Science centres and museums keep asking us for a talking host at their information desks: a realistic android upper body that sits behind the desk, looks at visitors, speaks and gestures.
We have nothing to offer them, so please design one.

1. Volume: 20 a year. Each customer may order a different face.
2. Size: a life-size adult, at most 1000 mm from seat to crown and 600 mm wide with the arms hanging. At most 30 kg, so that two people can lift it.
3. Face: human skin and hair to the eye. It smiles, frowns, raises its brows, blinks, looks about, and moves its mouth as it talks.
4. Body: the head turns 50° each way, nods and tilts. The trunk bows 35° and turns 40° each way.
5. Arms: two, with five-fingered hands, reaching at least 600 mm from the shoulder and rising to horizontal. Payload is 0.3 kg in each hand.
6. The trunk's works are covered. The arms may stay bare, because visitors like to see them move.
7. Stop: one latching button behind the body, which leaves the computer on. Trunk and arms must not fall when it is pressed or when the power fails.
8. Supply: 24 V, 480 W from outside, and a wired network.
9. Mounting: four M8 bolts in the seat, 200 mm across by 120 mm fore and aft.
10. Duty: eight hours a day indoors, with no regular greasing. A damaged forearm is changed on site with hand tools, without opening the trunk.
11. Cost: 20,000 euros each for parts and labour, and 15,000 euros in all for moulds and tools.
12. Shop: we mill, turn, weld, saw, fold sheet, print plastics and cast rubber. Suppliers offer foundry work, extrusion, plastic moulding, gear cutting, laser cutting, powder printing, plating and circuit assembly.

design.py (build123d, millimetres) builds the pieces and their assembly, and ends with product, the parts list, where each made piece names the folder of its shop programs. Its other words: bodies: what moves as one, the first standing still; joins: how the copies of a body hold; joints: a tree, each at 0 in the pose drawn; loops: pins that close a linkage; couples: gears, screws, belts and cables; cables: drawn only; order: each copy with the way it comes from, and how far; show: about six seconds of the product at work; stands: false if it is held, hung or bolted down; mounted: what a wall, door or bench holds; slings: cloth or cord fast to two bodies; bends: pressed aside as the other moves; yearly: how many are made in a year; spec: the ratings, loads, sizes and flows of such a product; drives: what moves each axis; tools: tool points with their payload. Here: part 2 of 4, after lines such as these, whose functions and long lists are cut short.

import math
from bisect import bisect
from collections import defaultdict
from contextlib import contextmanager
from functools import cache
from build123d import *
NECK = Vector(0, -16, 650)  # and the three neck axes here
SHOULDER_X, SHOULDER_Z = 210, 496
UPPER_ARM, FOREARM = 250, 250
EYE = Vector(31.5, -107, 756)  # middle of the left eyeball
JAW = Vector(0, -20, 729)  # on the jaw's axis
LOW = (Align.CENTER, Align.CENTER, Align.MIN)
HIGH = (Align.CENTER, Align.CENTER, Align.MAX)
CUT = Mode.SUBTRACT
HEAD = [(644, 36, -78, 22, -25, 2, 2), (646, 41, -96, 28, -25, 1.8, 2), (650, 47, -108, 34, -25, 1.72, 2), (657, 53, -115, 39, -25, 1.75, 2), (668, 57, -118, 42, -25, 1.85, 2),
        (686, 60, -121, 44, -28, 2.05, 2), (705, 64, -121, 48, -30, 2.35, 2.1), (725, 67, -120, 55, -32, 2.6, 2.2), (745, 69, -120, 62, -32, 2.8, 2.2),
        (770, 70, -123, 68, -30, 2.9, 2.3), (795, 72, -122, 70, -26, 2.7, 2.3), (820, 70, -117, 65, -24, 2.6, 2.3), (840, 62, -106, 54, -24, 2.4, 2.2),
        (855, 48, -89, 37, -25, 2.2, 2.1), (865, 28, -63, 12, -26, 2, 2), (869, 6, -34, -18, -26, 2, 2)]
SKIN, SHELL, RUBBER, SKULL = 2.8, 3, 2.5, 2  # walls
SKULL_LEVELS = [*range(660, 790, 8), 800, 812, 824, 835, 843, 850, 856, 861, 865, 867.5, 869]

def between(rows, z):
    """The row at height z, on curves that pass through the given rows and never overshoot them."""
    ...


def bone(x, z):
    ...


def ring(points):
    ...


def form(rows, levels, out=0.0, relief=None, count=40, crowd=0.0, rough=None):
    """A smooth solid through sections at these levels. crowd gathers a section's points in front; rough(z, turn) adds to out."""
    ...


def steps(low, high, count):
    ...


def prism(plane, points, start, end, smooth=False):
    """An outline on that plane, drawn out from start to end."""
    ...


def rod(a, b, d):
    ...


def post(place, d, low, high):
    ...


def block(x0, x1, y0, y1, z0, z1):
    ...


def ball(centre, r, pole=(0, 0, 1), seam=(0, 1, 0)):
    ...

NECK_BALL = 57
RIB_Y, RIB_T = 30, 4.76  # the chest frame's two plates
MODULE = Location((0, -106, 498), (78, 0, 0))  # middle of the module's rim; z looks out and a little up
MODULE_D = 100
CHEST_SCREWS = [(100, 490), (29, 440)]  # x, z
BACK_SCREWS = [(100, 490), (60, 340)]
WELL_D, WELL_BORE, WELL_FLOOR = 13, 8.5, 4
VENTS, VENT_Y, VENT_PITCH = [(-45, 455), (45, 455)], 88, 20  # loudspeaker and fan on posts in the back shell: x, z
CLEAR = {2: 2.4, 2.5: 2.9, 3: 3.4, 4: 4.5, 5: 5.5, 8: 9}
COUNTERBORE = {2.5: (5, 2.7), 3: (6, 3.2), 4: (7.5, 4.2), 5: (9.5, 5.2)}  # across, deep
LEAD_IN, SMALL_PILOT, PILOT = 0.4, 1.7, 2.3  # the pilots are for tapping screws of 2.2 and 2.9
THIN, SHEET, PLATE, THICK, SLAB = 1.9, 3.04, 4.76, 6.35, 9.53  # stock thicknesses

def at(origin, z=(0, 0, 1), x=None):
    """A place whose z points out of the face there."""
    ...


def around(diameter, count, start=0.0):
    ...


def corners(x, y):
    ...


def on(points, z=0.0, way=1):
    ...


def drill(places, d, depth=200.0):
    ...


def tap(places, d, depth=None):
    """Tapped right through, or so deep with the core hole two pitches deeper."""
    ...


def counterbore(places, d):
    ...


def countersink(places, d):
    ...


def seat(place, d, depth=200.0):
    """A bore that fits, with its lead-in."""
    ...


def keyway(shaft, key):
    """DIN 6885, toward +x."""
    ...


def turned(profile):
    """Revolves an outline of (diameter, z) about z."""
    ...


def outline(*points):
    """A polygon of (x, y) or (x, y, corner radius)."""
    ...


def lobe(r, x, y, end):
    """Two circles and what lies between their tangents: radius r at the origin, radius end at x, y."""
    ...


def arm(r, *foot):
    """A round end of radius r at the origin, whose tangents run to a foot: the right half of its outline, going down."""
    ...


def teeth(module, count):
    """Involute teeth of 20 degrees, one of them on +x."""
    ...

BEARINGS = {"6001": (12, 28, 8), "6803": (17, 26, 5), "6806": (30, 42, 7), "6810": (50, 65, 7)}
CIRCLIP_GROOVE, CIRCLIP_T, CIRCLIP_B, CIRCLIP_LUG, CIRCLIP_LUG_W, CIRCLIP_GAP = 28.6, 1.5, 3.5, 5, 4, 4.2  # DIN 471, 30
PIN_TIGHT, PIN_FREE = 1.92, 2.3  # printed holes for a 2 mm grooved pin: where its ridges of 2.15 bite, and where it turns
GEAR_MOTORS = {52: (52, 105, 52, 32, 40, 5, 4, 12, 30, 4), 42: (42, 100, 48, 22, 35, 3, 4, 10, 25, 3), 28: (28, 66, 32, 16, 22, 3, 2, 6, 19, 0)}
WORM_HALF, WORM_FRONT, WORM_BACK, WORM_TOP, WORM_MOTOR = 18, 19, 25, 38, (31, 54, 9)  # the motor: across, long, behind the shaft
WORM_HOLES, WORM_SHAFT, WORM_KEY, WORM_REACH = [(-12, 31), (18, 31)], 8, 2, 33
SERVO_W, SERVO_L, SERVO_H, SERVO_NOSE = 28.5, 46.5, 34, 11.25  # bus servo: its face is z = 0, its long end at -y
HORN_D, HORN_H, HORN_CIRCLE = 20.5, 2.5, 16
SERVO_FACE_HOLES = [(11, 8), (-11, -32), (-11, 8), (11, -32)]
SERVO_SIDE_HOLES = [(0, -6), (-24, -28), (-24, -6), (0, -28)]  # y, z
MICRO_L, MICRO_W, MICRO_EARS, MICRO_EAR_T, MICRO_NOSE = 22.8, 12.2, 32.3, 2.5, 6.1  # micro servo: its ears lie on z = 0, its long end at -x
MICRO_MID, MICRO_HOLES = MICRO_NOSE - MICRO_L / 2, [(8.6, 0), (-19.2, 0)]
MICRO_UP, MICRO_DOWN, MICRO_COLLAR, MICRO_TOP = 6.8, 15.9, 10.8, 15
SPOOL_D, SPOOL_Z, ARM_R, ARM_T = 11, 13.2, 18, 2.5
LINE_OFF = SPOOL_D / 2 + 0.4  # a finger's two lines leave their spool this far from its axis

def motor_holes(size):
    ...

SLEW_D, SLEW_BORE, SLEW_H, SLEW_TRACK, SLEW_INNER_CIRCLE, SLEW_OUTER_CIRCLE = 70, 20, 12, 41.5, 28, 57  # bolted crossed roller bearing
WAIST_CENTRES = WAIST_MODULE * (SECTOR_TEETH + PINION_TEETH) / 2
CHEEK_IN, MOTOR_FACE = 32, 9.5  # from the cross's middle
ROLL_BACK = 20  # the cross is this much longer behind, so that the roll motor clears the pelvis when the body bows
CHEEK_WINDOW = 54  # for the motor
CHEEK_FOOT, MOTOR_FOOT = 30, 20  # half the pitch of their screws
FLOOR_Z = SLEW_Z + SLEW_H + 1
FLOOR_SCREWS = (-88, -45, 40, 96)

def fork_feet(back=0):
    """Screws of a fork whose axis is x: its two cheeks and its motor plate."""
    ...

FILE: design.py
def make_waist_cheek(length):
    """Its bearing faces +z; its foot is at y = -length."""
    _, seat_d, seat_w = BEARINGS["6001"]
    with BuildPart() as cheek:
        extrude(arm(19, (38, -WAIST_CENTRES + 12, 30), (38, -length)), -SLAB)
        seat(at((0, 0, 0)), seat_d, seat_w)
        drill(on([(0, 0)]), seat_d - 4)
        drill(on([(0, -WAIST_CENTRES)]), CHEEK_WINDOW)
        tap([at((s * CHEEK_FOOT, -length, -SLAB / 2), (0, -1, 0)) for s in (1, -1)], 5, 10)
    return cheek.part


def add_motor_seat(size, z):
    """Pilot and screws of a gear motor that lies against the underside."""
    seat(at((0, 0, z)), GEAR_MOTORS[size][3])
    counterbore(on(motor_holes(size), z), GEAR_MOTORS[size][5])


def make_motor_plate(length):
    foot = WAIST_CENTRES - length
    with BuildPart() as plate:
        extrude(arm(27, (27, foot)), SLAB)
        add_motor_seat(52, SLAB)
        tap([at((s * MOTOR_FOOT, foot, SLAB / 2), (0, -1, 0)) for s in (1, -1)], 5, 10)
    return plate.part


def make_spine_deck():
    with BuildPart() as deck:
        with BuildSketch():
            with Locations((0, ROLL_BACK / 2)):
                RectangleRounded(76, 2 * (CHEEK_IN + SLAB) + ROLL_BACK + 4, 4)
        extrude(amount=SLAB)
        countersink(on([(y, x) for x, y in fork_feet(ROLL_BACK)], SLAB), 5)
        tap(on(around(SLEW_OUTER_CIRCLE, 6), SLAB), 3)
    return deck.part


# ------------------------------------------------------------------ chest frame
MOUNT_X = 130  # the face of each shoulder's pitch motor
MOUNT_SCREWS, MOUNT_CORNER = (13, -13), 24
NECK_DECK_Z, NECK_DECK_SCREWS = SHOULDER_Z + 27, (46, -46)
COMPUTER, COMPUTER_Z, COMPUTER_HOLES = (110, 76, 34), 378, corners(42, 28)
DRIVE_BOARD, POWER_BOARD, BOARD_T, BOARD_EDGE = (70, 54), (130, 90), 1.6, 4
POWER_Z, PLUG_H = 396, 12
BRIDGE_Y, THERMAL_PAD = 6, (56, 20, 6.35)  # the row of a drive board's bridges; the soft pad under it leads their heat into the rib
DRIVE_PLUGS = {"supply": (0, -21), 1: (-18.5, 20), 2: (0, 20), 3: (18.5, 20)}
POWER_PLUGS = {"left arm": (-46, 38), "left rear": (-30, 38), "head": (-12, 38), "neck": (4, 38), "right rear": (30, 38), "right arm": (46, 38), "12 V": (-57, 8), "6 V": (57, 8),
               "supply": (-42, -34), "left front": (-20, -38), "computer": (0, -38), "right front": (20, -38), "stop": (42, -38), "fan": (-57, 26), "loudspeaker": (57, 26)}
FRONT_DRIVES, REAR_DRIVES = (89, 412), (44, 488)  # x, z of their middles; the front ones stand upright
GRIP_X, GRIP_W, GRIP_T, GRIP_SCREWS = 120, 9, 7.7, (459, 487, 516)  # the clamp of an arm's cables on the rear rib
GRIP_CABLES = {"twist": (467, 4), "elbow": (477, 5), "abduction": (497, 5), "loom": (508, 7)}  # height, diameter
CONVERTER, CONVERTER_AT, CONVERTER_EARS = (40, 52, 20), (92, 400), 31


def board_holes(size):
    return corners(size[0] / 2 - BOARD_EDGE, size[1] / 2 - BOARD_EDGE)


def make_chest_floor():
    with BuildPart() as floor:
        with BuildSketch():
            RectangleRounded(208, 2 * RIB_Y, 3)
            with Locations((-68, 0)):
                RectangleRounded(52, 34, 10, mode=CUT)  # the trunk cable's way
        extrude(amount=SLAB)
        Cylinder(SLEW_TRACK / 2 - 1, 1, align=HIGH)
        Hole(SLEW_BORE / 2)
        drill(on(around(SLEW_INNER_CIRCLE, 6), SLAB), CLEAR[3])
        seat(at((WAIST_CENTRES, 0, 0), (0, 0, -1)), GEAR_MOTORS[52][3])
        drill(on([(WAIST_CENTRES + x, y) for x, y in motor_holes(52)], SLAB), CLEAR[5])
        tap([at((x, s * RIB_Y, SLAB / 2), (0, s, 0)) for x in FLOOR_SCREWS for s in (1, -1)], 4, 8)
    return floor.part


def rib_screws():
    return ([(x, FLOOR_Z + SLAB / 2) for x in FLOOR_SCREWS] + [(s * (MOUNT_X + SLAB / 2), SHOULDER_Z + z) for s in (1, -1) for z in MOUNT_SCREWS]
            + [(x, NECK_DECK_Z + SLAB / 2) for x in NECK_DECK_SCREWS])


def drive_board_holes(front):
    (cx, cz), holes = FRONT_DRIVES if front else REAR_DRIVES, board_holes(DRIVE_BOARD[::-1] if front else DRIVE_BOARD)
    return [(s * cx + x, cz + z) for s in (1, -1) for x, z in holes]


def make_rib(front):
    """Drawn as seen from the front: y is up."""
    top, end = NECK_DECK_Z + SLAB, MOUNT_X + SLAB + 1
    half = [(104, FLOOR_Z, 3), (104, 340, 30), (124, 385, 30), (end, 470, 20), (end, SHOULDER_Z + 22, 4), (60, top, 5)]
    notch = [(37, top), (37, NECK_DECK_Z - 1, 2)] if front else []
    with BuildPart() as rib:
        with BuildSketch():
            add(outline(*half, *notch, *[(-p[0], *p[1:]) for p in (half + notch)[::-1]]))
            windows = [(0, 319, 150, 26), (0, 378, 62, 66), (48, 484, 72, 46)] if front else [(0, 317, 150, 24), (0, POWER_Z, 100, 70), (92, 400, 34, 44), (0, 505, 18, 18)]
            for x, z, w, h in windows:
                with Locations(*{(x, z), (-x, z)}):
                    RectangleRounded(w, h, 8, mode=CUT)
        extrude(amount=RIB_T)
        drill(on(rib_screws(), RIB_T), CLEAR[4])
        tap(on([(s * x, z) for x, z in (CHEST_SCREWS if front else BACK_SCREWS) for s in (1, -1)], RIB_T), 4)
        tap(on(drive_board_holes(front), RIB_T), 3)
        if front:
            drill(on([(x, COMPUTER_Z + z) for x, z in COMPUTER_HOLES], RIB_T), CLEAR[3])
            tap(on(MODULE_LEGS, RIB_T), 4)
        else:
            tap(on([(x, POWER_Z + z) for x, z in board_holes(POWER_BOARD)] + [(s * CONVERTER_AT[0], CONVERTER_AT[1] + t * CONVERTER_EARS) for s, t in corners(1, 1)], RIB_T), 3)
            tap(on([(s * GRIP_X, z) for z in GRIP_SCREWS for s in (1, -1)], RIB_T), 3)
    return rib.part


def make_cable_grip():
    """One of two like halves, which meet on z = 0; y is up from the seat. Each groove is 0.2 under its cable."""
    with BuildPart() as grip:
        with BuildSketch():
            with Locations((0, (GRIP_SCREWS[0] + GRIP_SCREWS[-1]) / 2)):
                SlotCenterToCenter(GRIP_SCREWS[-1] - GRIP_SCREWS[0], GRIP_W, rotation=90)
        extrude(amount=GRIP_T)
        add([rod((-GRIP_W, z, 0), (GRIP_W, z, 0), d - 0.2) for z, d in GRIP_CABLES.values()], mode=CUT)
        drill(on([(0, z) for z in GRIP_SCREWS], GRIP_T), CLEAR[3])
    return grip.part


def make_computer():
    w, h, deep = COMPUTER
    with BuildPart() as case:
        with BuildSketch():
            RectangleRounded(w, h, 5)
        extrude(amount=deep)
        with Locations((0, 0, deep)):
            with GridLocations(8, 0, 11, 1):
                Box(4, h + 1, 6, align=HIGH, mode=CUT)
        drill(on(COMPUTER_HOLES, 0, -1), 3, 8)
    return case.part


def make_converter():
    w, h, deep = CONVERTER
    with BuildPart() as case:
        Box(w, h, deep, align=LOW)
        Box(14, 2 * CONVERTER_EARS + 8, 2, align=LOW)
        with Locations((0, 0, deep)):
            with GridLocations(6, 0, 6, 1):
                Box(3, h, 4, align=HIGH, mode=CUT)
        drill(on([(0, CONVERTER_EARS), (0, -CONVERTER_EARS)], 2), CLEAR[3])
    return case.part


def board_blank(size, holes, hole=3.2):
    with BuildPart() as board:
        with BuildSketch():
            RectangleRounded(*size, 2)
        extrude(amount=BOARD_T)
        drill(on(holes, BOARD_T), hole)
    return board.part


def make_drive_board():
    return board_blank(DRIVE_BOARD, board_holes(DRIVE_BOARD))


def make_thermal_pad():
    with BuildPart() as pad:
        Box(*THERMAL_PAD, align=LOW)
    return pad.part


def make_power_board():
    return board_blank(POWER_BOARD, board_holes(POWER_BOARD))


def make_hand_board():
    return board_blank(HAND_BOARD, HAND_BOARD_HOLES, 2.7)


def make_face_board():
    return board_blank(FACE_BOARD, FACE_BOARD_HOLES, 2.4)


def make_speaker():
    """Rim on z = 0, magnet toward +z."""
    with BuildPart() as speaker:
        Box(52, 52, 1.5, align=LOW)
        turned([(0, 1.5), (48, 1.5), (34, 11), (32, 11), (32, 20), (0, 20)])
        add(Solid.make_cone(22, 6, 8), mode=CUT)
        drill(on(corners(VENT_PITCH, VENT_PITCH), 1.5), CLEAR[3])
    return speaker.part


def make_fan():
    with BuildPart() as fan:
        with BuildSketch():
            RectangleRounded(50, 50, 4)
            Circle(23.5, mode=CUT)
            Circle(11)
            with PolarLocations(17, 7):
                Rectangle(15, 5, rotation=25)
        extrude(amount=10)
        drill(on(corners(VENT_PITCH, VENT_PITCH), 10), CLEAR[3])
    return fan.part


# ------------------------------------------------------------------ chest module
MODULE_DEEP, MODULE_WALL, MODULE_DISH, LIGHTS = 38, 3, 7, 8
MODULE_FACE_T, MODULE_PORTS = 12, 78  # the face's depth, the circle of its dimples
MODULE_LEGS = [(0, 468), (0, 505)]  # x, z on the front rib
LIGHT_IN, LIGHT_OUT = 23, 42
LIGHT_PLUG = (20, -16)  # on the board's back
LIGHT_BOARD_D, LIGHT_BOARD_BORE, LIGHT_BOARD_HOLES, LIGHT_BOARD_Z = 70, 16, around(44, 2), -17


def module_legs():
    return [MODULE.inverse() * at((x, -RIB_Y - RIB_T, z), (0, -1, 0)) for x, z in MODULE_LEGS]


def make_module_housing():
    r = MODULE_D
    with BuildPart() as housing:
        turned([(0, -MODULE_DEEP), (r, -MODULE_DEEP), (r, -1), (r - 2, 0), (r - 2 * MODULE_WALL, 0), (r - 2 * MODULE_WALL, 2.5 - MODULE_DEEP), (0, 2.5 - MODULE_DEEP)])
        for leg in module_legs():
            add(post(leg, 14, 0, (-MODULE_DEEP + 1.2 - leg.position.Z) / math.cos(math.radians(12)) + 1.6))
            add([post(leg, WELL_BORE, WELL_FLOOR, 60), post(leg, CLEAR[4], -1, 60)], mode=CUT)
        for x, y in around(MODULE_PORTS, 4):  # posts for the face
            add(rod((x, y, 1 - MODULE_DEEP), (x, y, -MODULE_FACE_T), 7))
        drill(on(around(MODULE_PORTS, 4), -MODULE_FACE_T), SMALL_PILOT, 8)
        drill(on([LIGHT_PLUG], 3 - MODULE_DEEP), 16)  # for the cables
    return housing.part


def ray(grow=0.0):
    """One of the lights, on +x."""
    return Pos(LIGHT_IN + 3, 0) * lobe(3.2 + grow, LIGHT_OUT - LIGHT_IN - 3, 0, 1.3 + grow)


def dish():
    return Solid.make_cone(7, MODULE_D / 2 - 6, MODULE_DISH, Plane.XY.offset(-MODULE_DISH))


def make_module_face():
    with BuildPart() as plate:
        Cylinder(MODULE_D / 2 - MODULE_WALL - 0.2, MODULE_FACE_T, align=HIGH)
        add(dish(), mode=CUT)
        add([ball((x, y, 3), 9.2) for x, y in around(MODULE_PORTS - 4, LIGHTS)], mode=CUT)
        drill(on(around(MODULE_PORTS, LIGHTS), 1), 4.8, 9)
        drill(on(around(MODULE_PORTS, LIGHTS), 1), 2.4)
        for k in range(LIGHTS):
            extrude(ray(0.1).rotate(Axis.Z, (k + 0.5) * 360 / LIGHTS), -MODULE_FACE_T, mode=CUT)
        Hole(6.05)
        add([rod((x, y, -MODULE_FACE_T), (x, y, LIGHT_BOARD_Z), 6) for x, y in LIGHT_BOARD_HOLES])
        drill(on(LIGHT_BOARD_HOLES, LIGHT_BOARD_Z, -1), SMALL_PILOT, 7)
    return plate.part


def make_light_guide():
    with BuildPart() as guide:
        extrude(ray(), -MODULE_FACE_T)
        add(dish(), mode=CUT)
    return guide.part


def make_camera():
    with BuildPart() as camera:
        turned([(0, -28), (14, -28), (14, -MODULE_FACE_T), (12, -MODULE_FACE_T), (12, -4.5), (9, -4.5), (8, -6), (4, -5.2), (0, -5)])
    return camera.part


def make_light_board():
    with BuildPart() as board:
        Cylinder(LIGHT_BOARD_D / 2, BOARD_T, align=LOW)
        Hole(LIGHT_BOARD_BORE / 2)
        drill(on(LIGHT_BOARD_HOLES, BOARD_T), 2.4)
    return board.part


# ------------------------------------------------------------------ shoulder and upper arm
HUB_D, HUB_SEAT, HUB_RING = BEARINGS["6806"]
HUB_SHOULDER, LIP_BORE, LIP, CIRCLIP_SLOT = 33.5, 39, 2, 1.6
POCKET_D, RETAINER_CIRCLE, RETAINER_T = 55, 48, 1.52
BLOCK_OUT = 160  # x of the shoulder block's outer face
BLOCK_T = BLOCK_OUT - MOUNT_X - SLAB
BLOCK_POCKET = BLOCK_T - 2 * HUB_RING - LIP
YOKE_IN, YOKE_HALF, YOKE_R, YOKE_TOP = 42, 22, 27, 31
YOKE_HOLES, YOKE_MOTOR = corners(14, 17), -11.2  # y, z of the hub's screws; y of the motor's face: its shaft ends 0.35 proud of the boss, and the washer clamps on it
REAR_PRESS = 0.015  # on both rings of the rear bearing
CAP_SCREWS = [(-32, 0), (14, -10)]
ARM_GAP = YOKE_HALF + 1  # y of the arm plates' inner faces
BOSS_D, BOSS_T, TAB_R, TAB_T, SPIGOT = 40, 6.5, 31, 3.5, 19.5
COLLAR_TOP, COLLAR_D, COLLAR_H, COLLAR_POCKET = 105, 76, 33, 17  # below the shoulder's axis
COLLAR_SCREW_X = 16.5
COLLAR_SCREWS = corners(COLLAR_SCREW_X, ARM_GAP + THICK / 2)
TWIST_MODULE, TWIST_TEETH, TWIST_PINION, TWIST_W = 0.8, 44, 17, 8
TWIST_CENTRES = TWIST_MODULE * (TWIST_TEETH + TWIST_PINION) / 2
TWIST_BORE, TWIST_CIRCLE, TWIST_FLAT = 14, 22, 2.52
TWIST_PILOT, TWIST_PILOT_H = 16, 2.5  # the shaft's spigot centres the gear
LID_DOWEL, DOWEL_D = (31.5, 0), 4  # on the line of the gears' centres, it sets the motor to the collar
TWIST_Z = -(COLLAR_TOP + PLATE + COLLAR_POCKET)  # top of the twist bearings
SHAFT_FOOT, SHAFT_SCREWS = 2 * HUB_RING + 16, (12, -12)  # from there down to the shaft's lower end; y of the elbow plates' screws


def make_motor_mount():
    with BuildPart() as mount:
        with BuildSketch():
            RectangleRounded(2 * RIB_Y, 2 * RIB_Y, 4)
        extrude(amount=SLAB)
        add_motor_seat(52, SLAB)
        drill(on(corners(MOUNT_CORNER, MOUNT_CORNER), SLAB), CLEAR[4])
        tap([at((s * RIB_Y, y, SLAB / 2), (s, 0, 0)) for s in (1, -1) for y in MOUNT_SCREWS], 4, 8)
    return mount.part


def add_bearing_pair_seat(depth, turn=0):
    """From z = 0 down: a pocket for the retainer, a seat for two bearings, a lip."""
    drill(on([(0, 0)]), POCKET_D, depth)
    seat(at((0, 0, -depth)), HUB_SEAT, 2 * HUB_RING)
    drill(on([(0, 0)]), LIP_BORE)
    tap(on(around(RETAINER_CIRCLE, 3, turn), -depth), 3, 6)


def make_shoulder_block():
    """z points into the chest, y up."""
    with BuildPart() as housing:
        with BuildSketch():
            add(outline((-RIB_Y, -46, 16), (RIB_Y, -46, 16), (RIB_Y, 32, 7), (-RIB_Y, 32, 7)))
        extrude(amount=-BLOCK_T)
        add_bearing_pair_seat(BLOCK_POCKET, 90)
        tap(on(corners(MOUNT_CORNER, MOUNT_CORNER)), 4, 10)
    return housing.part


def make_retainer():
    with BuildPart() as retainer:
        Cylinder(POCKET_D / 2 - 0.3, RETAINER_T, align=LOW)
        Hole(LIP_BORE / 2 + 0.1)
        drill(on(around(RETAINER_CIRCLE, 3), RETAINER_T), CLEAR[3])
    return retainer.part


def journal(z):
    """From a shoulder at z up: the seat of two bearings, a circlip's groove and a lead-in."""
    end = z + 2 * HUB_RING
    return [(HUB_SHOULDER, z), (HUB_D, z), (HUB_D, end), (CIRCLIP_GROOVE, end), (CIRCLIP_GROOVE, end + CIRCLIP_SLOT), (HUB_D, end + CIRCLIP_SLOT), (HUB_D, end + 2.6), (HUB_D - 1, end + 3.1)]


def make_shoulder_hub():
    """z = 0 lies on the yoke, and z points into the chest."""
    shaft, key, rise = GEAR_MOTORS[52][7], GEAR_MOTORS[52][9], SHOULDER_X - YOKE_IN - BLOCK_OUT
    with BuildPart() as hub:
        turned([(shaft, 0), (54, 0), (55, 0.5), (55, rise - 1), (HUB_SHOULDER, rise - 1), *(seats := journal(rise + LIP)), (shaft, seats[-1][1])])
        keyway(shaft, key)
        counterbore(on(YOKE_HOLES, rise - 1), 4)
    return hub.part


def make_shoulder_yoke():
    """Round the shoulder's centre: x outward, y up, z forward."""
    d, _, _, pilot, *_ = GEAR_MOTORS[42]
    big, (_, small, width) = BEARINGS["6810"][0], BEARINGS["6803"]
    with BuildPart() as yoke:
        with BuildSketch():
            add(outline((-YOKE_IN, -YOKE_R), (YOKE_R, -YOKE_R, YOKE_R), (YOKE_R, YOKE_TOP, 8), (-YOKE_IN, YOKE_TOP)))
        extrude(amount=YOKE_HALF, both=True)
        add([post(Pos(), big + 3.5, -ARM_GAP, 0), post(Pos(), big + REAR_PRESS, -ARM_GAP - 8, 0)])
        drill([at((0, 0, -ARM_GAP - 8), (0, 0, -1))], d + 0.6, ARM_GAP + 8 - YOKE_MOTOR)
        seat(at((0, 0, YOKE_HALF)), small, width)
        Hole(pilot / 2)
        counterbore(on(motor_holes(42), YOKE_HALF), 3)
        tap([at((-YOKE_IN, z, y), (-1, 0, 0)) for y, z in YOKE_HOLES], 4, 9)
        tap([at((x, YOKE_TOP, -y), (0, 1, 0)) for x, y in CAP_SCREWS], 3, 6)
    return yoke.part


def make_shoulder_cap():
    """The pad over the yoke, as it lies on the left shoulder."""
    with BuildPart() as cap:
        with BuildSketch(Plane.YZ.offset(1 - YOKE_IN)):
            add(outline((-32, 0), (YOKE_HALF - 1, 0), (YOKE_HALF - 1, 11, 7), (-14, 12, 20), (-32, 7, 4)))
        extrude(amount=YOKE_IN + 21)
        counterbore(on(CAP_SCREWS, 12), 3)
        drill(on(CAP_SCREWS, 20), COUNTERBORE[3][0], 15)
    return cap.part


def make_shoulder_boss():
    """z = 0 lies on the arm's front plate; the tab points to +x."""
    shaft, key, (bore, _, width) = GEAR_MOTORS[42][7], GEAR_MOTORS[42][9], BEARINGS["6803"]
    with BuildPart() as boss:
        with BuildSketch() as tab:
            Circle(BOSS_D / 2)
            add(lobe(7.5, TAB_R, 0, 7.5))
            fillet(tab.vertices().filter_by(lambda v: 0 < v.X < BOSS_D / 2), 3.5)
        extrude(amount=TAB_T)
        Cylinder(BOSS_D / 2, BOSS_T, align=LOW)
        add([post(Pos(), SPIGOT, -THICK - 1, 0), post(Pos(), bore, -THICK - 1 - width, 0)])
        Hole(shaft / 2)
        keyway(shaft, key)
        drill(on([(TAB_R, 0)], TAB_T), 5.1)
    return boss.part


def make_arm_front_plate():
    with BuildPart() as plate:
        extrude(arm(25, (27, -45, 60), (34, -COLLAR_TOP)), THICK)
        Hole(SPIGOT / 2 + 0.15)
        tap(on([(0, -TAB_R)], THICK), 5)
        tap([at((s * COLLAR_SCREW_X, -COLLAR_TOP, THICK / 2), (0, -1, 0)) for s in (1, -1)], 4, 10)
    return plate.part


def make_arm_rear_plate():
    _, d, width = BEARINGS["6810"]
    with BuildPart() as plate:
        with BuildSketch():
            add(arm(d / 2 + 4, (24, -COLLAR_TOP)))
            with Locations((0, -64)):
                RectangleRounded(30, 44, 8, mode=CUT)
        extrude(amount=-SLAB)
        seat(at((0, 0, 0)), d - REAR_PRESS, width)
        Hole(d / 2 - 2)
        tap([at((s * COLLAR_SCREW_X, -COLLAR_TOP, -THICK / 2), (0, -1, 0)) for s in (1, -1)], 4, 10)
    return plate.part


def make_collar_lid():
    """The motor's axis lies on -x."""
    with BuildPart() as lid:
        extrude(lobe(COLLAR_D / 2, -TWIST_CENTRES - 1, 0, 16), -PLATE)
        Hole(TWIST_BORE / 2 - 1)
        seat(at((-TWIST_CENTRES, 0, 0)), GEAR_MOTORS[28][3])
        drill(on([LID_DOWEL]), DOWEL_D - 0.03)
        drill(on(COLLAR_SCREWS), CLEAR[4])
        countersink(on([(x - TWIST_CENTRES, y) for x, y in motor_holes(28)], -PLATE, -1), 3)
    return lid.part


def make_collar():
    with BuildPart() as collar:
        Cylinder(COLLAR_D / 2 - 2.5, 8, align=HIGH)  # the dark band
        with Locations((0, 0, -8)):
            Cylinder(COLLAR_D / 2, 14, align=HIGH)
        Cylinder(COLLAR_D / 2 - 2.5, COLLAR_H, align=HIGH)
        add_bearing_pair_seat(COLLAR_POCKET)
        drill(on([(-TWIST_CENTRES, 0)]), 17, COLLAR_POCKET)
        drill(on([LID_DOWEL]), DOWEL_D + 0.1, 6.5)
        counterbore(on(COLLAR_SCREWS, -COLLAR_H, -1), 4)
    return collar.part


def make_twist_shaft():
    """z = 0 is the top of its bearings."""
    low, d = -2 * HUB_RING, TWIST_PILOT - 0.04
    spigot = [(TWIST_BORE, TWIST_PILOT_H), (d - 0.6, TWIST_PILOT_H), (d, TWIST_PILOT_H - 0.5), (d, -0.2)]
    with BuildPart() as shaft:
        turned([*spigot, (HUB_D - 1, -0.2), (HUB_D, -0.7), (HUB_D, low), (HUB_SHOULDER, low), (HUB_SHOULDER, low - 3), (52, low - 3), (52, -SHAFT_FOOT), (TWIST_BORE, -SHAFT_FOOT)])
        add([block(s * WORM_HALF, s * 40, -40, 40, -SHAFT_FOOT, low - 7) for s in (1, -1)] + [block(-5, 5, -40, 0, -SHAFT_FOOT, low - 7)], mode=CUT)
        tap(on(around(TWIST_CIRCLE, 4, 45), -0.2), 3, 8)
        tap([at((s * WORM_HALF, y, 4.5 - SHAFT_FOOT), (s, 0, 0)) for s in (1, -1) for y in SHAFT_SCREWS], 4, 8)
    return shaft.part


def make_twist_gear():
    with BuildPart() as gear:
        Cylinder(HUB_SHOULDER / 2 - 0.5, 2, align=LOW)
        extrude(Plane.XY.offset(2) * teeth(TWIST_MODULE, TWIST_TEETH), TWIST_W)
        Hole(TWIST_PILOT / 2)
        drill(on(around(TWIST_CIRCLE, 4, 45), 2 + TWIST_W), CLEAR[3])
    return gear.part


def make_twist_pinion():
    with BuildPart() as pinion:
        extrude(teeth(TWIST_MODULE, TWIST_PINION), TWIST_W)
        Cylinder(5.7, TWIST_W + 6, align=LOW)
        with BuildSketch():
            Circle(GEAR_MOTORS[28][7] / 2)
            with Locations((TWIST_FLAT, 0)):  # the flat carries the torque, the set screw only locates
                Rectangle(2, 8, align=(Align.MIN, Align.CENTER), mode=CUT)
        extrude(amount=TWIST_W + 6, mode=CUT)
        tap([at((5.7, 0, TWIST_W + 3), (1, 0, 0))], 3, 4)
    return pinion.part


# ------------------------------------------------------------------ elbow
FORK_IN = 25  # x of the forearm fork's inner faces
ELBOW_FLANGE, ELBOW_FLANGE_T, ELBOW_CIRCLE = 33, 3.5, 26
ELBOW_PLATE_TOP = UPPER_ARM + TWIST_Z - 2 * HUB_RING - 7
GUARD_Y, GUARD_Z, GUARD_L, GUARD_R, GUARD_WALL, GUARD_SCREWS = 10, 65, 52, 19, 2, [(0, 13), (0, -13)]
PLUG_BOX = (40, 46, 22)
ELBOW_SCREWS = [(y, ELBOW_PLATE_TOP - 4.5) for y in SHAFT_SCREWS]


def make_elbow_plate(side):
    """x is backward on the plate of side 1, y up; its bearing faces +z."""
    _, d, width = BEARINGS["6803"]
    top = ELBOW_PLATE_TOP
    points = [(-19, -19, 18.9), (25, -19, 18.9), (25, 50, 40), (18, top, 2), (-18, top, 2), (-18, top - 10, 4), (0, top - 22, 8), (0, 50, 8), (-19, 36, 6)]
    with BuildPart() as plate:
        extrude(outline(*[(side * x, y, r) for x, y, r in points]), THICK)
        seat(at((0, 0, THICK)), d, width)
        Hole(d / 2 - 1.5)
        countersink(on([(side * y, z) for y, z in WORM_HOLES], THICK), 4)
        drill(on(ELBOW_SCREWS, THICK), CLEAR[4])
        tap(on([(side * GUARD_Y, GUARD_Z + y) for _, y in GUARD_SCREWS], THICK), 3)
    return plate.part


def add_guard_holes():
    drill(on(GUARD_SCREWS, 40), CLEAR[3])
    drill(on(GUARD_SCREWS, 40), 6.5, 40 - GUARD_WALL)


def make_loom_guard():
    """The round cover on the outer elbow plate; it lies on z = 0."""
    with BuildPart() as guard:
        for wall, mode in ((0, Mode.ADD), (GUARD_WALL, CUT)):
            with BuildSketch(Plane.XZ):
                with Locations((0, 5)):
                    Circle(GUARD_R - wall)
                with Locations((0, wall)):
                    Rectangle(60, 30, align=(Align.CENTER, Align.MAX), mode=CUT)
            extrude(amount=GUARD_L / 2, both=True, mode=mode)
        add_guard_holes()
    return guard.part


def make_plug_box():
    """It covers the elbow motor's plugs on the inner plate; +x is forward."""
    w, length, high = PLUG_BOX
    with BuildPart() as box:
        Box(w, length, high, align=LOW)
        fillet(box.edges().group_by(Axis.Z)[-1], 3)
        with Locations((0, 0, GUARD_WALL)):
            Box(w - 2 * GUARD_WALL, length - 2 * GUARD_WALL, high - 2 * GUARD_WALL, align=LOW, mode=CUT)
        add(block(7, w, -12, 12, -1, 15), mode=CUT)
        add_guard_holes()
    return box.part


def make_elbow_hub():
    """z = 0 lies on the fork plate."""
    bore, _, width = BEARINGS["6803"]
    low = WORM_HALF + THICK - FORK_IN - PLATE
    with BuildPart() as hub:
        turned([(WORM_SHAFT, ELBOW_FLANGE_T), (ELBOW_FLANGE - 1, ELBOW_FLANGE_T), (ELBOW_FLANGE, ELBOW_FLANGE_T - 0.5), (ELBOW_FLANGE, 0), (SPIGOT, 0), (SPIGOT, low), (bore, low),
                (bore, low - width + 0.5), (bore - 1, low - width), (WORM_SHAFT, low - width)])
        keyway(WORM_SHAFT, WORM_KEY)
        drill(on(around(ELBOW_CIRCLE, 3, 60), ELBOW_FLANGE_T), CLEAR[3])
    return hub.part


# ------------------------------------------------------------------ twist unit of forearms and neck; z runs from the elbow to the hand
SPINDLE_LOW, SPINDLE_BASE, SPINDLE_D, SPINDLE_BORES = 42, 9, 58, (22, 6)
RING_LOW, RING_HIGH, RING_D = 52, 75, 74
RING_SCREWS = corners(26, 18)
LID_T, LID_TOP, LID_BORE = 5, 90, 21.5
FRAME_IN = SERVO_H / 2  # x of the frame plates' inner faces
SPINDLE_SCREWS, SPINDLE_NOSE = {FORK_IN: 9, FRAME_IN: 17}, {FORK_IN: 10, FRAME_IN: 14}  # half their pitch, and its length, by the half width over the flats


def make_elbow_fork():
    """x runs toward the hand."""
    with BuildPart() as plate:
        extrude(arm(17.5, (15, -SPINDLE_LOW - SPINDLE_BASE)).rotate(Axis.Z, 90), PLATE)
        Hole(SPIGOT / 2 + 0.15)
        tap(on(around(ELBOW_CIRCLE, 3, 60), PLATE), 3)
        drill(on([(SPINDLE_LOW + SPINDLE_BASE / 2, s * SPINDLE_SCREWS[FORK_IN]) for s in (1, -1)], PLATE), CLEAR[4])
    return plate.part


def make_spindle(half, lid):
    """Flats at half; its nose reaches the servo's horn through a lid that thick."""
    base, nose = SPINDLE_LOW + SPINDLE_BASE, RING_HIGH + lid - HORN_H
    floor, (wide, narrow) = nose - SPINDLE_NOSE[half], SPINDLE_BORES
    with BuildPart() as spindle:
        turned([(wide, SPINDLE_LOW), (SPINDLE_D, SPINDLE_LOW), (SPINDLE_D, base), (HUB_SHOULDER, base), *(seats := journal(RING_LOW + LIP)), (20, seats[-1][1]), (20, nose), (narrow, nose), (narrow, floor), (wide, floor)])
        add([block(s * half, s * 40, -40, 40, SPINDLE_LOW, base) for s in (1, -1)], mode=CUT)
        drill(on(around(HORN_CIRCLE, 4, 45), nose), 2.2, nose - floor)
        tap([at((sx * half, sy * SPINDLE_SCREWS[half], base - SPINDLE_BASE / 2), (sx, 0, 0)) for sx, sy in corners(1, 1)], 4, 7)
    return spindle.part


def make_twist_ring():
    with BuildPart() as housing:
        turned([(LIP_BORE, RING_LOW), (RING_D - 6, RING_LOW), (RING_D, RING_LOW + 3), (RING_D, RING_HIGH), (HUB_SEAT + 1, RING_HIGH), (HUB_SEAT, RING_HIGH - 0.5), (HUB_SEAT, RING_LOW + LIP), (LIP_BORE, RING_LOW + LIP)])
        tap(on(RING_SCREWS, RING_HIGH), 3, 8)
    return housing.part


def add_ring_spigot():
    """It centres a lid in the ring and holds the bearings' outer rings."""
    low = RING_LOW + LIP + 2 * HUB_RING
    turned([(LIP_BORE, low), (HUB_SEAT - 0.05, low), (HUB_SEAT - 0.05, RING_HIGH), (LIP_BORE, RING_HIGH)])
    Hole(LID_BORE / 2)


FOREARM_SERVO_Z = RING_HIGH + LID_T
LID_BAR, LID_SCREWS = 28, (16.5, 24)  # y of the bar's back, and of its screws


def make_forearm_lid():
    with BuildPart() as lid:
        add(post(Pos(), RING_D, RING_HIGH, FOREARM_SERVO_Z))
        add(block(-FRAME_IN, FRAME_IN, -29, LID_BAR, FOREARM_SERVO_Z, LID_TOP))
        with BuildSketch(Plane.XY.offset(FOREARM_SERVO_Z)):
            with Locations((0, SERVO_NOSE + 0.3 - 30)):
                RectangleRounded(SERVO_W + 0.1, 60, 2.6)
        extrude(amount=20, mode=CUT)
        add_ring_spigot()
        countersink(on(RING_SCREWS, FOREARM_SERVO_Z), 3)
        tap([at((s * FRAME_IN, y, LID_TOP - 5), (s, 0, 0)) for s in (1, -1) for y in LID_SCREWS], 3, 7)
        drill([at((FRAME_IN, SERVO_SIDE_HOLES[2][0], FOREARM_SERVO_Z - SERVO_SIDE_HOLES[2][1]), (1, 0, 0))], CLEAR[2.5], 2 * FRAME_IN)
    return lid.part


def make_neck_deck():
    """In the twist unit's coordinates: z points down, y forward."""
    with BuildPart() as deck:
        with BuildSketch(Plane.XY.offset(RING_HIGH)):
            with Locations((0, NECK.Y)):
                Rectangle(108, 2 * RIB_Y)
            Circle(RING_D / 2 - 1)
            fillet(vertices().filter_by(lambda v: abs(v.X) < 40), 4)
        extrude(amount=SLAB)
        add_ring_spigot()
        drill(on(RING_SCREWS, RING_HIGH + SLAB), CLEAR[3])
        drill(on(RING_SCREWS, RING_HIGH + SLAB), *COUNTERBORE[3])
        drill(on(SERVO_FACE_HOLES, RING_HIGH, -1), CLEAR[2.5])
        drill(on(SERVO_FACE_HOLES[1::2], RING_HIGH, -1), *COUNTERBORE[2.5])
        tap([at((x, NECK.Y + s * RIB_Y, RING_HIGH + SLAB / 2), (0, s, 0)) for x in NECK_DECK_SCREWS for s in (1, -1)], 4, 8)
    return deck.part


# ------------------------------------------------------------------ forearm frame and neck cheeks
SWAY_Z, FLEX_Z = 150, 174  # the axes of the two wrist servos
FORK_BASE, FORK_T, FORK_HALF, FORK_SCREWS = 24, 9, 12.2, (7, -7)  # from the wrist's centre to the fork's base
CRANKS = {"Wrist crank": 26, "Neck crank": 15}  # radii; the short one gears the head's weight down
# The finger servos: side, y, z of the spool. Their long ends point to the hand.
FINGER_SERVOS = {"index": (-1, 24.5, 102), "middle": (1, 24.5, 102), "ring": (-1, -24.5, 127), "little": (1, -24.5, 127), "thumb": (-1, -22, 176)}
LINER_D, LINER_BORE, LINE_BORE = 2, 2.4, 1.2  # each line runs in a liner, which bears on the shoulder between these bores at both its ends
STOP_FRONT, STOP_FOOT, STOP_SOCKET = 10.5, 3, 4
HAND_BOARD, HAND_BOARD_HOLES = (30, 44), [(11, 12), (-11, -12)]
HAND_PLUGS = {"loom": (2, -18), "bus": (8, -10.5), **{digit: (-11.5 + 3.81 * k, 16.5) for k, digit in enumerate(FINGER_SERVOS)}}
NECK_SERVO_Y, NECK_SERVO_Z = 14.5, 578.5


def add_micro_window(x, y, turn=0):
    """Within a sketch: the window for a micro servo whose spool is at x, y."""
    with Locations(Location((x, y), turn) * Pos(MICRO_MID, 0)):
        Rectangle(MICRO_L + 0.5, MICRO_W + 0.5, mode=CUT)


def make_liner_stop():
    """In a finger servo's coordinates: it stands on the far ear, bears on the case and seats the two liners."""
    back, ear = MICRO_NOSE - MICRO_L - 0.1, MICRO_HOLES[1]
    with BuildPart() as stop:
        add(block(back, -STOP_FRONT, -LINE_OFF - 2.4, LINE_OFF + 2.4, MICRO_UP, SPOOL_Z + 2.4))
        add(block(ear[0] - 2.4, back, -4.2, 4.2, MICRO_EAR_T, MICRO_COLLAR))
        add(block(ear[0] - 2.4, back, -2.2, 2.2, MICRO_EAR_T + STOP_FOOT, MICRO_COLLAR), mode=CUT)
        drill(on([ear], MICRO_COLLAR), CLEAR[2])
        sockets = [at((back, s * LINE_OFF, SPOOL_Z), -X) for s in (1, -1)]
        drill(sockets, LINER_BORE, STOP_SOCKET)
        drill(sockets, LINE_BORE)
    return stop.part


def micro_screws(x, y, turn=0):
    return [tuple((Location((x, y), turn) * Pos(p)).position)[:2] for p in MICRO_HOLES]


def flex_servo_screws(side):
    """z, y on a frame plate."""
    return [(FLEX_Z - y, side * x) for x, y in SERVO_FACE_HOLES[:2]]


def sway_servo_screws():
    return [(SWAY_Z + y, FRAME_IN + z) for y, z in SERVO_SIDE_HOLES[:2]]


def make_forearm_plate(side):
    """x runs toward the hand, y toward its back; side 1 is the outer plate."""
    end = FOREARM - FORK_BASE
    belly_end = [(200, -31, 5), (208, -FORK_HALF, 5)] if side < 0 else [(152, -33.5, 5), (162, -15, 5), (208, -14.5, 5)]
    servos = [(z, y, 180) for s, y, z in FINGER_SERVOS.values() if s == side]
    with BuildPart() as plate:
        with BuildSketch():
            add(outline((FOREARM_SERVO_Z + 0.3, -29, 2), (104, -29, 5), (114, -33.5, 5), *belly_end, (end, -FORK_HALF, 2), (end, FORK_HALF, 2), (208, 15, 5), (136, 16, 5), (126, 33.5, 5), (FOREARM_SERVO_Z + 0.3, 33.5, 4)))
            for servo in servos:
                add_micro_window(*servo)
            add([outline((92, -22, 2), (112, -22, 2), (92, 11, 2)), outline((118, -13, 2), (118, 13, 2), (101, 13, 2)), outline((131, -11, 2), (160, -11, 2), (160, 8, 2)), outline((126, -6, 2), (143, 9, 2), (126, 9, 2)),
                 outline((189, -7, 2), (212, -4, 2), (212, 4, 2), (189, 7, 2))], mode=CUT)
            with Locations((FLEX_Z, 0)):
                Circle(HORN_D / 2 + 0.5 if side > 0 else 8, mode=CUT)
        extrude(amount=THIN / 2, both=True)
        drill(on([(LID_TOP - 5, y) for y in LID_SCREWS] + [(end - FORK_T / 2, y) for y in FORK_SCREWS], THIN), CLEAR[3])
        drill(on([(FOREARM_SERVO_Z - SERVO_SIDE_HOLES[2][1], SERVO_SIDE_HOLES[2][0]), *flex_servo_screws(1), *sway_servo_screws() * (side < 0)], THIN), CLEAR[2.5])
        tap(on([p for servo in servos for p in micro_screws(*servo)], THIN), 2)
    return plate.part

NECK_CHEEK_LOW = NECK_DECK_Z + SLAB + RING_HIGH - SPINDLE_LOW - SPINDLE_BASE


def neck_servo_screws():
    return [(s * NECK_SERVO_Y + x, NECK_SERVO_Z - y) for s in (1, -1) for x, y in SERVO_FACE_HOLES if s * x > 0]


def make_neck_cheek():
    """y is up; a horn comes through at +x."""
    top, low = NECK.Z - FORK_BASE, NECK_CHEEK_LOW + 0.3
    with BuildPart() as plate:
        with BuildSketch():
            add(outline((-23, low, 2), (23, low, 2), (30, low + 9, 4), (30, top - 10, 4), (FORK_HALF, top, 3), (-FORK_HALF, top, 3), (-30, top - 10, 4), (-30, low + 9, 4)))
            with Locations((NECK_SERVO_Y, NECK_SERVO_Z)):
                Circle(HORN_D / 2 + 0.5, mode=CUT)
            with Locations((0, 602)):
                RectangleRounded(36, 16, 6, mode=CUT)
        extrude(amount=THIN)
        drill(on([(s * SPINDLE_SCREWS[FRAME_IN], NECK_CHEEK_LOW + SPINDLE_BASE / 2) for s in (1, -1)], THIN), CLEAR[4])
        drill(on([(x, top - FORK_T / 2) for x in FORK_SCREWS], THIN), CLEAR[3])
        drill(on(neck_servo_screws(), THIN), CLEAR[2.5])
    return plate.part


def make_crank(name):
    with BuildPart() as crank:
        extrude(lobe(11, CRANKS[name], 0, 4.5), SHEET)
        Hole(3)
        drill(on(around(HORN_CIRCLE, 4, 45), SHEET), 2.2)
        tap(on([(CRANKS[name], 0)], SHEET), 3)
    return crank.part


# ------------------------------------------------------------------ the cross joint of wrists and neck, round its centre
CUBE, CUBE_PLAY, PIVOT_D, AXLE_D = 14, 0.1, 4, 5
HAND_YOKE_HALF, HAND_YOKE_R, HAND_YOKE_BASE, HAND_YOKE_TOP, LEVER_R = 19.5, 6.5, 15, 22, 20
AXLE_END, HAND_SCREWS = 21.5, [(11, 0), (-11, 0)]


def make_joint_fork():
    with BuildPart() as fork:
        with BuildSketch(Plane.XZ):
            Circle(5)
            add(outline((-FRAME_IN, -FORK_BASE - FORK_T), (FRAME_IN, -FORK_BASE - FORK_T), (FRAME_IN, -FORK_BASE), (5, -FORK_BASE, 5), (5, 0), (-5, 0), (-5, -FORK_BASE, 5), (-FRAME_IN, -FORK_BASE)))
        extrude(amount=FORK_HALF, both=True)
        with BuildSketch(Plane.YZ):
            gap = CUBE / 2 + CUBE_PLAY
            add(outline((-gap, -FORK_BASE + 6, 3.5), (gap, -FORK_BASE + 6, 3.5), (gap, 10), (-gap, 10)))
        extrude(amount=20, both=True, mode=CUT)
        drill([at((0, FORK_HALF, 0), (0, 1, 0))], PIVOT_D - 0.03)
        tap([at((s * FRAME_IN, y, -FORK_BASE - FORK_T / 2), (s, 0, 0)) for s in (1, -1) for y in FORK_SCREWS], 3, 7)
    return fork.part


def make_joint_cross():
    with BuildPart() as cross:
        Box(CUBE, CUBE, CUBE)
        drill([at((0, CUBE / 2, 0), (0, 1, 0))], PIVOT_D + 0.03)
        drill([at((CUBE / 2, 0, 0), (1, 0, 0))], AXLE_D + 0.1)
    return cross.part


def make_joint_yoke():
    r = HAND_YOKE_R
    with BuildPart() as yoke:
        with BuildSketch(Plane.YZ):
            add(outline((r, -r, r - 0.1), (r, HAND_YOKE_TOP), (-r, HAND_YOKE_TOP), (-r, 5, 6), (-LEVER_R - 4, 4, 3.9), (-LEVER_R - 4, -4, 3.9), (-r, -r, 10)))
        extrude(amount=HAND_YOKE_HALF, both=True)
        gap = CUBE / 2 + CUBE_PLAY
        with BuildSketch(Plane.XY.offset(HAND_YOKE_BASE)):
            add(outline((gap, 10), (-gap, 10), (-gap, -4), (-11.5, -7.5, 3.5), (-11.5, -30), (11.5, -30), (11.5, -7.5, 3.5), (gap, -4)))
        extrude(amount=-30, mode=CUT)
        drill([at((HAND_YOKE_HALF, 0, 0), (1, 0, 0))], AXLE_D)
        tap([at((HAND_YOKE_HALF, -LEVER_R, 0), (1, 0, 0))], 3)
        tap(on(HAND_SCREWS, HAND_YOKE_TOP), 4, 10)
    return yoke.part


def make_joint_axle():
    """z = 0 is the end that carries a ball."""
    d, length = AXLE_D + 0.03, AXLE_END + HAND_YOKE_HALF
    with BuildPart() as axle:
        turned([(0, 0), (8, 0), (8, HAND_YOKE_HALF - AXLE_END), (d, HAND_YOKE_HALF - AXLE_END), (d, 0.5 - length), (d - 1, -length), (0, -length)])
        tap(on([(0, 0)]), 3, 8)
    return axle.part


# ------------------------------------------------------------------ hand and glove, round the wrist's centre
KNIT = 0.8
# The palm's sections inside the glove: z, half width, back, front, x of the middle.
PALM = [(HAND_YOKE_TOP, 27, 16, -18, 0), (32, 30, 16, -19, -1), (46, 36, 16, -20, -2), (60, 40, 15, -17, -1), (72, 41, 13.5, -12, 0), (82, 38, 11.5, -8, -2)]
CUFF = [(7, 31, 22, -24, 0), (9, 34, 25, -27, 0), (14, 35, 26, -28, 0), (19, 33.5, 24, -26, 0), (22.5, 30, 19.5, -21.5, 0)]
# Each segment: its length, the radius of the knuckle before it, its own at the root and at the tip.
SEGMENTS = {"first": (38, 9.4, 8.8, 8.4), "second": (24, 8.4, 7.9, 7.6), "third": (16, 7.6, 7.2, 6.8)}
TONGUE, PIN_L, LINE_R, LINE_WAYS = 5.6, 12, 5.5, [(0, 10), (0, -11)]
PALM_SHOULDER = 5  # the length of the narrow bore beyond a liner
SLOT_HALF, SLOT_FLOOR, SLOT_ROOF = TONGUE / 2 + 0.3, -5.4, LINE_R + 0.8  # a knuckle's slot, from its pin
HOOD_HAUNCH, HOOD_END, HOOD_ROOT = (2, 1), 1, 1.4  # the hood over a finger's slot: its haunches across and down, its thickness where it ends, and the chamfer at the root of the thumb's
DIGITS = {"middle": ((-10.3, 2, 98), (0, -2, 0), (20, 26, 14)), "ring": ((10.3, 1, 93), (0, 3, 0), (18, 24, 12)), "index": ((-31, 1, 92), (0, -7, 0), (14, 20, 10)),
          "little": ((30.5, -1, 81), (0, 6, 0), (14, 20, 10)), "thumb": ((-45, -17, 66), (22, -14, 58), (16, 24))}
CURL_SHARES = (1, 0.65, 0.3)  # how far each knuckle follows the first; one pair of lines moves all three, and the glove shares the bend out about so
STITCHES = [((-11, 30), (-21, 78)), ((0, 30), (0, 81)), ((11, 30), (20, 76))]


def segments_of(digit):
    return list(SEGMENTS)[-len(DIGITS[digit][2]):]


def oval(rows, grow=0.0):
    def section(z, half, back, front, x):
        rim = [(math.cos(t), math.sin(t)) for t in steps(-math.pi / 2, 1.5 * math.pi, 16)[:-1]]
        full = [(c * (k := (abs(c) ** 2.6 + abs(s) ** 2.6) ** (-1 / 2.6)), s * k) for c, s in rim]
        return ring([Vector(x + (half + grow) * c, (back + front) / 2 + ((back - front) / 2 + grow) * s, z) for c, s in full])
    return Solid.make_loft([section(*row) for row in rows])


def capsule(start, root, length, tip):
    """A taper along z that ends in a ball."""
    with BuildPart(mode=Mode.PRIVATE) as solid:
        with BuildSketch(Plane.XZ):
            with BuildLine():
                Polyline((0, length + tip), (0, start), (root, start), (tip, length))
                RadiusArc((tip, length), (0, length + tip), -tip)
            make_face()
        revolve(axis=Axis.Z)
    return solid.part.rotate(Axis.Z, -90)


def knuckle(digit):
    root, turn, _ = DIGITS[digit]
    return Location(root, turn)


def stub(digit, grow=0.0):
    """What carries a knuckle out of the palm."""
    r, root = SEGMENTS[segments_of(digit)[0]][1] + grow, Vector(DIGITS[digit][0])
    start = Vector(-16, -4, 34) if digit == "thumb" else Vector(0.7 * root.X, root.Y, 50)
    return at(root, root - start) * capsule(-(root - start).length, r + 3.5 * (digit == "thumb"), 0, r)


def slot():
    return block(-SLOT_HALF, SLOT_HALF, -13, SLOT_ROOF, SLOT_FLOOR, 13)


def hooded_slot(r):
    """The slot in a finger's knuckle of that radius: its roof is arched, and ends before the ball thins it."""
    across, down = HOOD_HAUNCH
    half = [(SLOT_HALF - across, SLOT_ROOF), (SLOT_HALF, SLOT_ROOF - down), (SLOT_HALF, -13)]
    with BuildPart() as way:
        add(prism(Plane.XY, [*half, *[(-x, y) for x, y in half[::-1]]], SLOT_FLOOR, 13))
        add(block(-SLOT_HALF, SLOT_HALF, 0, 13, math.sqrt(r ** 2 - (SLOT_ROOF + HOOD_END) ** 2), 13))
    return way.part


def thumb_slot():
    """The thumb's stub leans away under the hood, so the corner between roof and floor is filled."""
    with BuildPart() as way:
        add(hooded_slot(SEGMENTS["second"][1]))
        add(prism(Plane.YZ, [(SLOT_ROOF - HOOD_ROOT, SLOT_FLOOR), (SLOT_ROOF, SLOT_FLOOR), (SLOT_ROOF, SLOT_FLOOR + HOOD_ROOT)], -SLOT_HALF, SLOT_HALF), mode=CUT)
    return way.part


def channel(digit, way):
    """Where a line leaves the palm's hollow, and where it reaches the knuckle: on the back (1) or in front (-1). Its liner ends between the two."""
    end = (knuckle(digit) * Pos(0, way * LINE_R, -4)).position
    start = Vector(-20, -6 + 4 * way, 50) if digit == "thumb" else Vector(0.55 * end.X, -2 + 4 * way, 64)
    return start, end + (start - end).normalized() * PALM_SHOULDER, end


def mirrored(shape):
    with BuildPart() as other:
        add(mirror(shape, Plane.YZ, mode=Mode.PRIVATE))
    return other.part


@cache
def make_palm():
    with BuildPart() as palm:
        add([oval(PALM), *map(stub, DIGITS)])
        add([knuckle(d) * (thumb_slot() if d == "thumb" else slot()) for d in DIGITS], mode=CUT)
        drill([knuckle(d) * at((10.5, 0, 0), (1, 0, 0)) for d in DIGITS], PIN_FREE, 21)
        drill([knuckle("middle") * at((-10.5, 0, 0), (1, 0, 0))], PIN_FREE + 0.3, 25)  # the way in for its pin
        drill(on(HAND_SCREWS, 90), CLEAR[4])
        add([rod((x, y, HAND_YOKE_TOP + 6), (x, y, 70), 8) for x, y in HAND_SCREWS] + [block(-24, 24, -30, 10, 40, 68)], mode=CUT)  # open toward the palm, for the lines
        drill(on(LINE_WAYS, 50), 7)
        for start, shoulder, end in [channel(d, s) for d in DIGITS for s in (1, -1)]:
            add([rod(start, shoulder, LINER_BORE), rod(start, end, LINE_BORE)], mode=CUT)
    return palm.part


def make_segment(name):
    length, before, root, tip = SEGMENTS[name]
    with BuildPart() as segment:
        add(capsule(before + KNIT + 0.4, root, length, tip))
        extrude(Plane.YZ * lobe(5, 0, before + 3, 4), TONGUE / 2, both=True)
        drill([at((10, 0, 0), (1, 0, 0))], PIN_TIGHT)
        if name != "third":
            add(Pos(0, 0, length) * hooded_slot(tip), mode=CUT)
            drill([at((10, 0, length), (1, 0, 0))], PIN_FREE)
        add([rod((0, y, before), (0, y, length - 2), 1.6) for y in (LINE_R, -LINE_R)], mode=CUT)  # for the two lines
    return segment.part


def make_glove_length(name):
    length, before, root, tip = SEGMENTS[name]
    r = before + KNIT + 0.15
    with BuildPart() as sleeve:
        add(capsule(2, root + KNIT, length, tip + KNIT))
        add([capsule(1, root, length, tip), ball((0, 0, 0), r, (1, 0, 0)), block(-15, 15, -15, 0, 0, r + 0.4)], mode=CUT)
        if name != "third":
            add(Pos(0, 0, length) * slot(), mode=CUT)
    return sleeve.part


@cache
def make_glove_back():
    back = lambda x, z: between(PALM, z)[1] * (1 - abs(x / between(PALM, z)[0]) ** 2.6) ** (1 / 2.6)
    with BuildPart() as glove:
        add([oval([(HAND_YOKE_TOP - 1, *PALM[0][1:]), *PALM[1:-1], (PALM[-1][0] + KNIT, *PALM[-1][1:])], KNIT), oval(CUFF), *(stub(d, KNIT) for d in DIGITS)])
        for (x0, z0), (x1, z1) in STITCHES:
            line = [Vector(x, back(x, z) + KNIT - 0.1, z) for x, z in zip(steps(x0, x1, 3), steps(z0, z1, 3))]
            add(Solid.make_loft([Wire.make_circle(0.9, Plane(p, (0, -1, 0))) for p in line]))
        add([oval(PALM, 0.03), *(stub(d, 0.03) for d in DIGITS), oval([(6, 29, 19, -22, 0), (HAND_YOKE_TOP + 0.5, 26, 15, -17, 0)])], mode=CUT)
        add([knuckle(d) * slot() for d in DIGITS], mode=CUT)
    return glove.part


# ------------------------------------------------------------------ inside the head
PLATFORM_LOW, PLATFORM_HIGH, WING_X = 708.5, 714.5, 43
CHEEK_SCREWS = [(-38.5, 726), (33, 720)]  # y, z
SKULL_SPLIT, SKULL_LOW, SKULL_SCREWS, SKULL_SCREW_Z = 6, 700, (-2, 14), 710
EYE_R, IRIS_D, PUPIL_D, IRIS_DEEP = 12.5, 11.5, 4, 3
LID_IN, LID_OUT, LID_EDGE, LID_BACK, LID_LEVER = 12.85, 13.95, 22, 112, 105  # radii; angles up from straight ahead
TILT_LEVER, TILT_SERVO, EYE_LINK, LINK_T = 255, 197, 57, 1.9  # angles as for the lids
LINK_X = FRAME_IN + THIN + MICRO_TOP + 0.2
FINGER_LOW, FINGER_HIGH, TIE_LOW = -8, -4.5, 1.7  # heights from the eye's middle
PAN_EARS = TIE_LOW + LINK_T + 0.2 + MICRO_TOP
EYE_AXLE_L, LEVER_T = 30, 4.6  # the levers are two screw diameters thick
MOUTH_GAP, TEETH_H, CHIN_LOW = 1, 8, 653
FACE_BOARD, FACE_BOARD_Y, FACE_BOARD_Z = (64, 66), 39.5, 778
FACE_BOARD_HOLES = corners(10, 28)
FACE_PLUGS = {**{(s, k): (s * 25, 29 - 5.08 * k) for s in (1, -1) for k in range(9)}, "loom": (25, -25), "jaw": (-25, -25)}
# The skin's points on each side: y, z of the servo's spool, x, z of the eyelet in skull or chin, and x, z of the patch that the line draws toward it, 10 or more away.
SKIN_POINTS = {"inner brow": ((-31, 820), (20, 790), (21, 778)), "outer brow": ((-31, 801), (44, 790), (42, 779)), "frown": ((-31, 782), (4, 783), (15, 783)), "cheek": ((10, 820), (46, 729), (42, 718)),
               "upper lip": ((10, 801), (20, 705), (16, 694)), "smile": ((10, 782), (36, 701), (29, 692)), "pout": ((10, 763), (23, 669), (26, 680))}
EYELET = 3
ANCHOR_D, ANCHOR_T, ANCHOR_DEEP, ANCHOR_PIN = 6, 0.4, 0.8, 2.5  # a line is tied to a patch of mesh that is moulded into the skin


def toward(angle, r):
    """From the eye's axis, at that angle up from straight ahead."""
    return Vector(0, -r * math.cos(math.radians(angle)), r * math.sin(math.radians(angle)))


def eye_servo(angle):
    return Vector(0, EYE.Y, EYE.Z) + toward(angle, EYE_LINK)


def jaw_servo_screws():
    return [(JAW.Y - y, JAW.Z + x) for x, y in SERVO_FACE_HOLES[1::2]]


def head_servos(side):
    """y, z and turn of the micro servos on a cheek."""
    return [(*spool, 0) for spool, *_ in SKIN_POINTS.values()] + [(eye_servo(a).Y, eye_servo(a).Z, 180) for a in (180, TILT_SERVO)[:1 + (side > 0)]]


def make_head_cheek(side):
    """x is backward, y up."""
    with BuildPart() as plate:
        with BuildSketch():
            add(outline((-58, PLATFORM_LOW + 2, 3), (39, PLATFORM_LOW + 2, 3), (39, 745, 10), (25, 760, 10), (25, 831, 6), (-57, 831, 6), (-57, 772, 5), (-66, 762, 4), (-66, 728, 5)))
            for servo in head_servos(side):
                add_micro_window(*servo)
            if side > 0:
                with Locations((JAW.Y, JAW.Z)):
                    Circle(HORN_D / 2 + 0.5, mode=CUT)
        extrude(amount=THIN)
        tap(on([p for servo in head_servos(side) for p in micro_screws(*servo)], THIN), 2)
        drill(on(jaw_servo_screws(), THIN), CLEAR[2.5])
        drill(on(CHEEK_SCREWS, THIN), CLEAR[3])
        if side < 0:
            tap(on([(JAW.Y, JAW.Z)], THIN), 2)
    return plate.part


def make_head_base():
    foot, wall = NECK.Z + HAND_YOKE_TOP, FACE_BOARD_Y - 9
    with BuildPart() as base:
        add([block(-18, 18, NECK.Y - 7, NECK.Y + 7, foot, PLATFORM_LOW), block(-FRAME_IN, FRAME_IN, -60, 39, PLATFORM_LOW, PLATFORM_HIGH)])
        add([block(-FRAME_IN, FRAME_IN, y - 5, y + 5, PLATFORM_LOW, z + 4) for y, z in CHEEK_SCREWS])
        add([block(-WING_X, WING_X, -7, 19, PLATFORM_LOW - 4, PLATFORM_LOW + 1.7), *(block(s * 31, s * WING_X, -7, 19, PLATFORM_LOW, PLATFORM_HIGH) for s in (1, -1))])
        add(block(-14, 14, wall, wall + 4, PLATFORM_LOW, FACE_BOARD_Z + 33))
        add([rod((x, wall, FACE_BOARD_Z + z), (x, FACE_BOARD_Y, FACE_BOARD_Z + z), 6) for x, z in FACE_BOARD_HOLES])
        add(prism(Plane.YZ, [(-58, PLATFORM_LOW), (-58, 720), (-103, 722), (-107, 730), (-107, 738), (-114, 738), (-114, 722), (-106, 712)], -6, 6))  # the beam to the eyes
        add([block(-3, 3, EYE.Y - 6, EYE.Y, 736, EYE.Z), rod((-3, EYE.Y, EYE.Z), (3, EYE.Y, EYE.Z), 7)])
        add(ball(NECK, NECK_BALL + 1) - ball(NECK, NECK_BALL - 4) - block(-19, 19, NECK.Y - 8, NECK.Y + 8, 600, 720), mode=CUT)
        drill([at((3, EYE.Y, EYE.Z), (1, 0, 0))], PIN_TIGHT)
        screws = on([(x, NECK.Y + y) for x, y in HAND_SCREWS], PLATFORM_HIGH)
        drill(screws, CLEAR[4])
        drill(screws, 8, PLATFORM_HIGH - foot - 6)
        drill([at((FRAME_IN, y, z), (1, 0, 0)) for y, z in CHEEK_SCREWS], PILOT, 2 * FRAME_IN)
        drill([at((s * WING_X, y, SKULL_SCREW_Z), (s, 0, 0)) for s in (1, -1) for y in SKULL_SCREWS], PILOT, 12)
        drill([at((x, FACE_BOARD_Y, FACE_BOARD_Z + z), (0, 1, 0)) for x, z in FACE_BOARD_HOLES], SMALL_PILOT, 10)
    return base.part


@cache
def skull_forms():
    levels = [648, 652, *SKULL_LEVELS]
    return form(HEAD, levels, -SKIN - 0.05, bone, 48, 0.6), form(HEAD, levels, -SKIN - SKULL, bone, 48, 0.6)


def teeth_arch(grow=0.0):
    """The outline of a row of teeth, which a shelf carries."""
    return outline((-22 - grow, -96), (-20 - grow, -113 - grow, 15), (20 + grow, -113 - grow, 15), (22 + grow, -96), (16, -96), (14, -108, 9), (-14, -108, 9), (-16, -96))
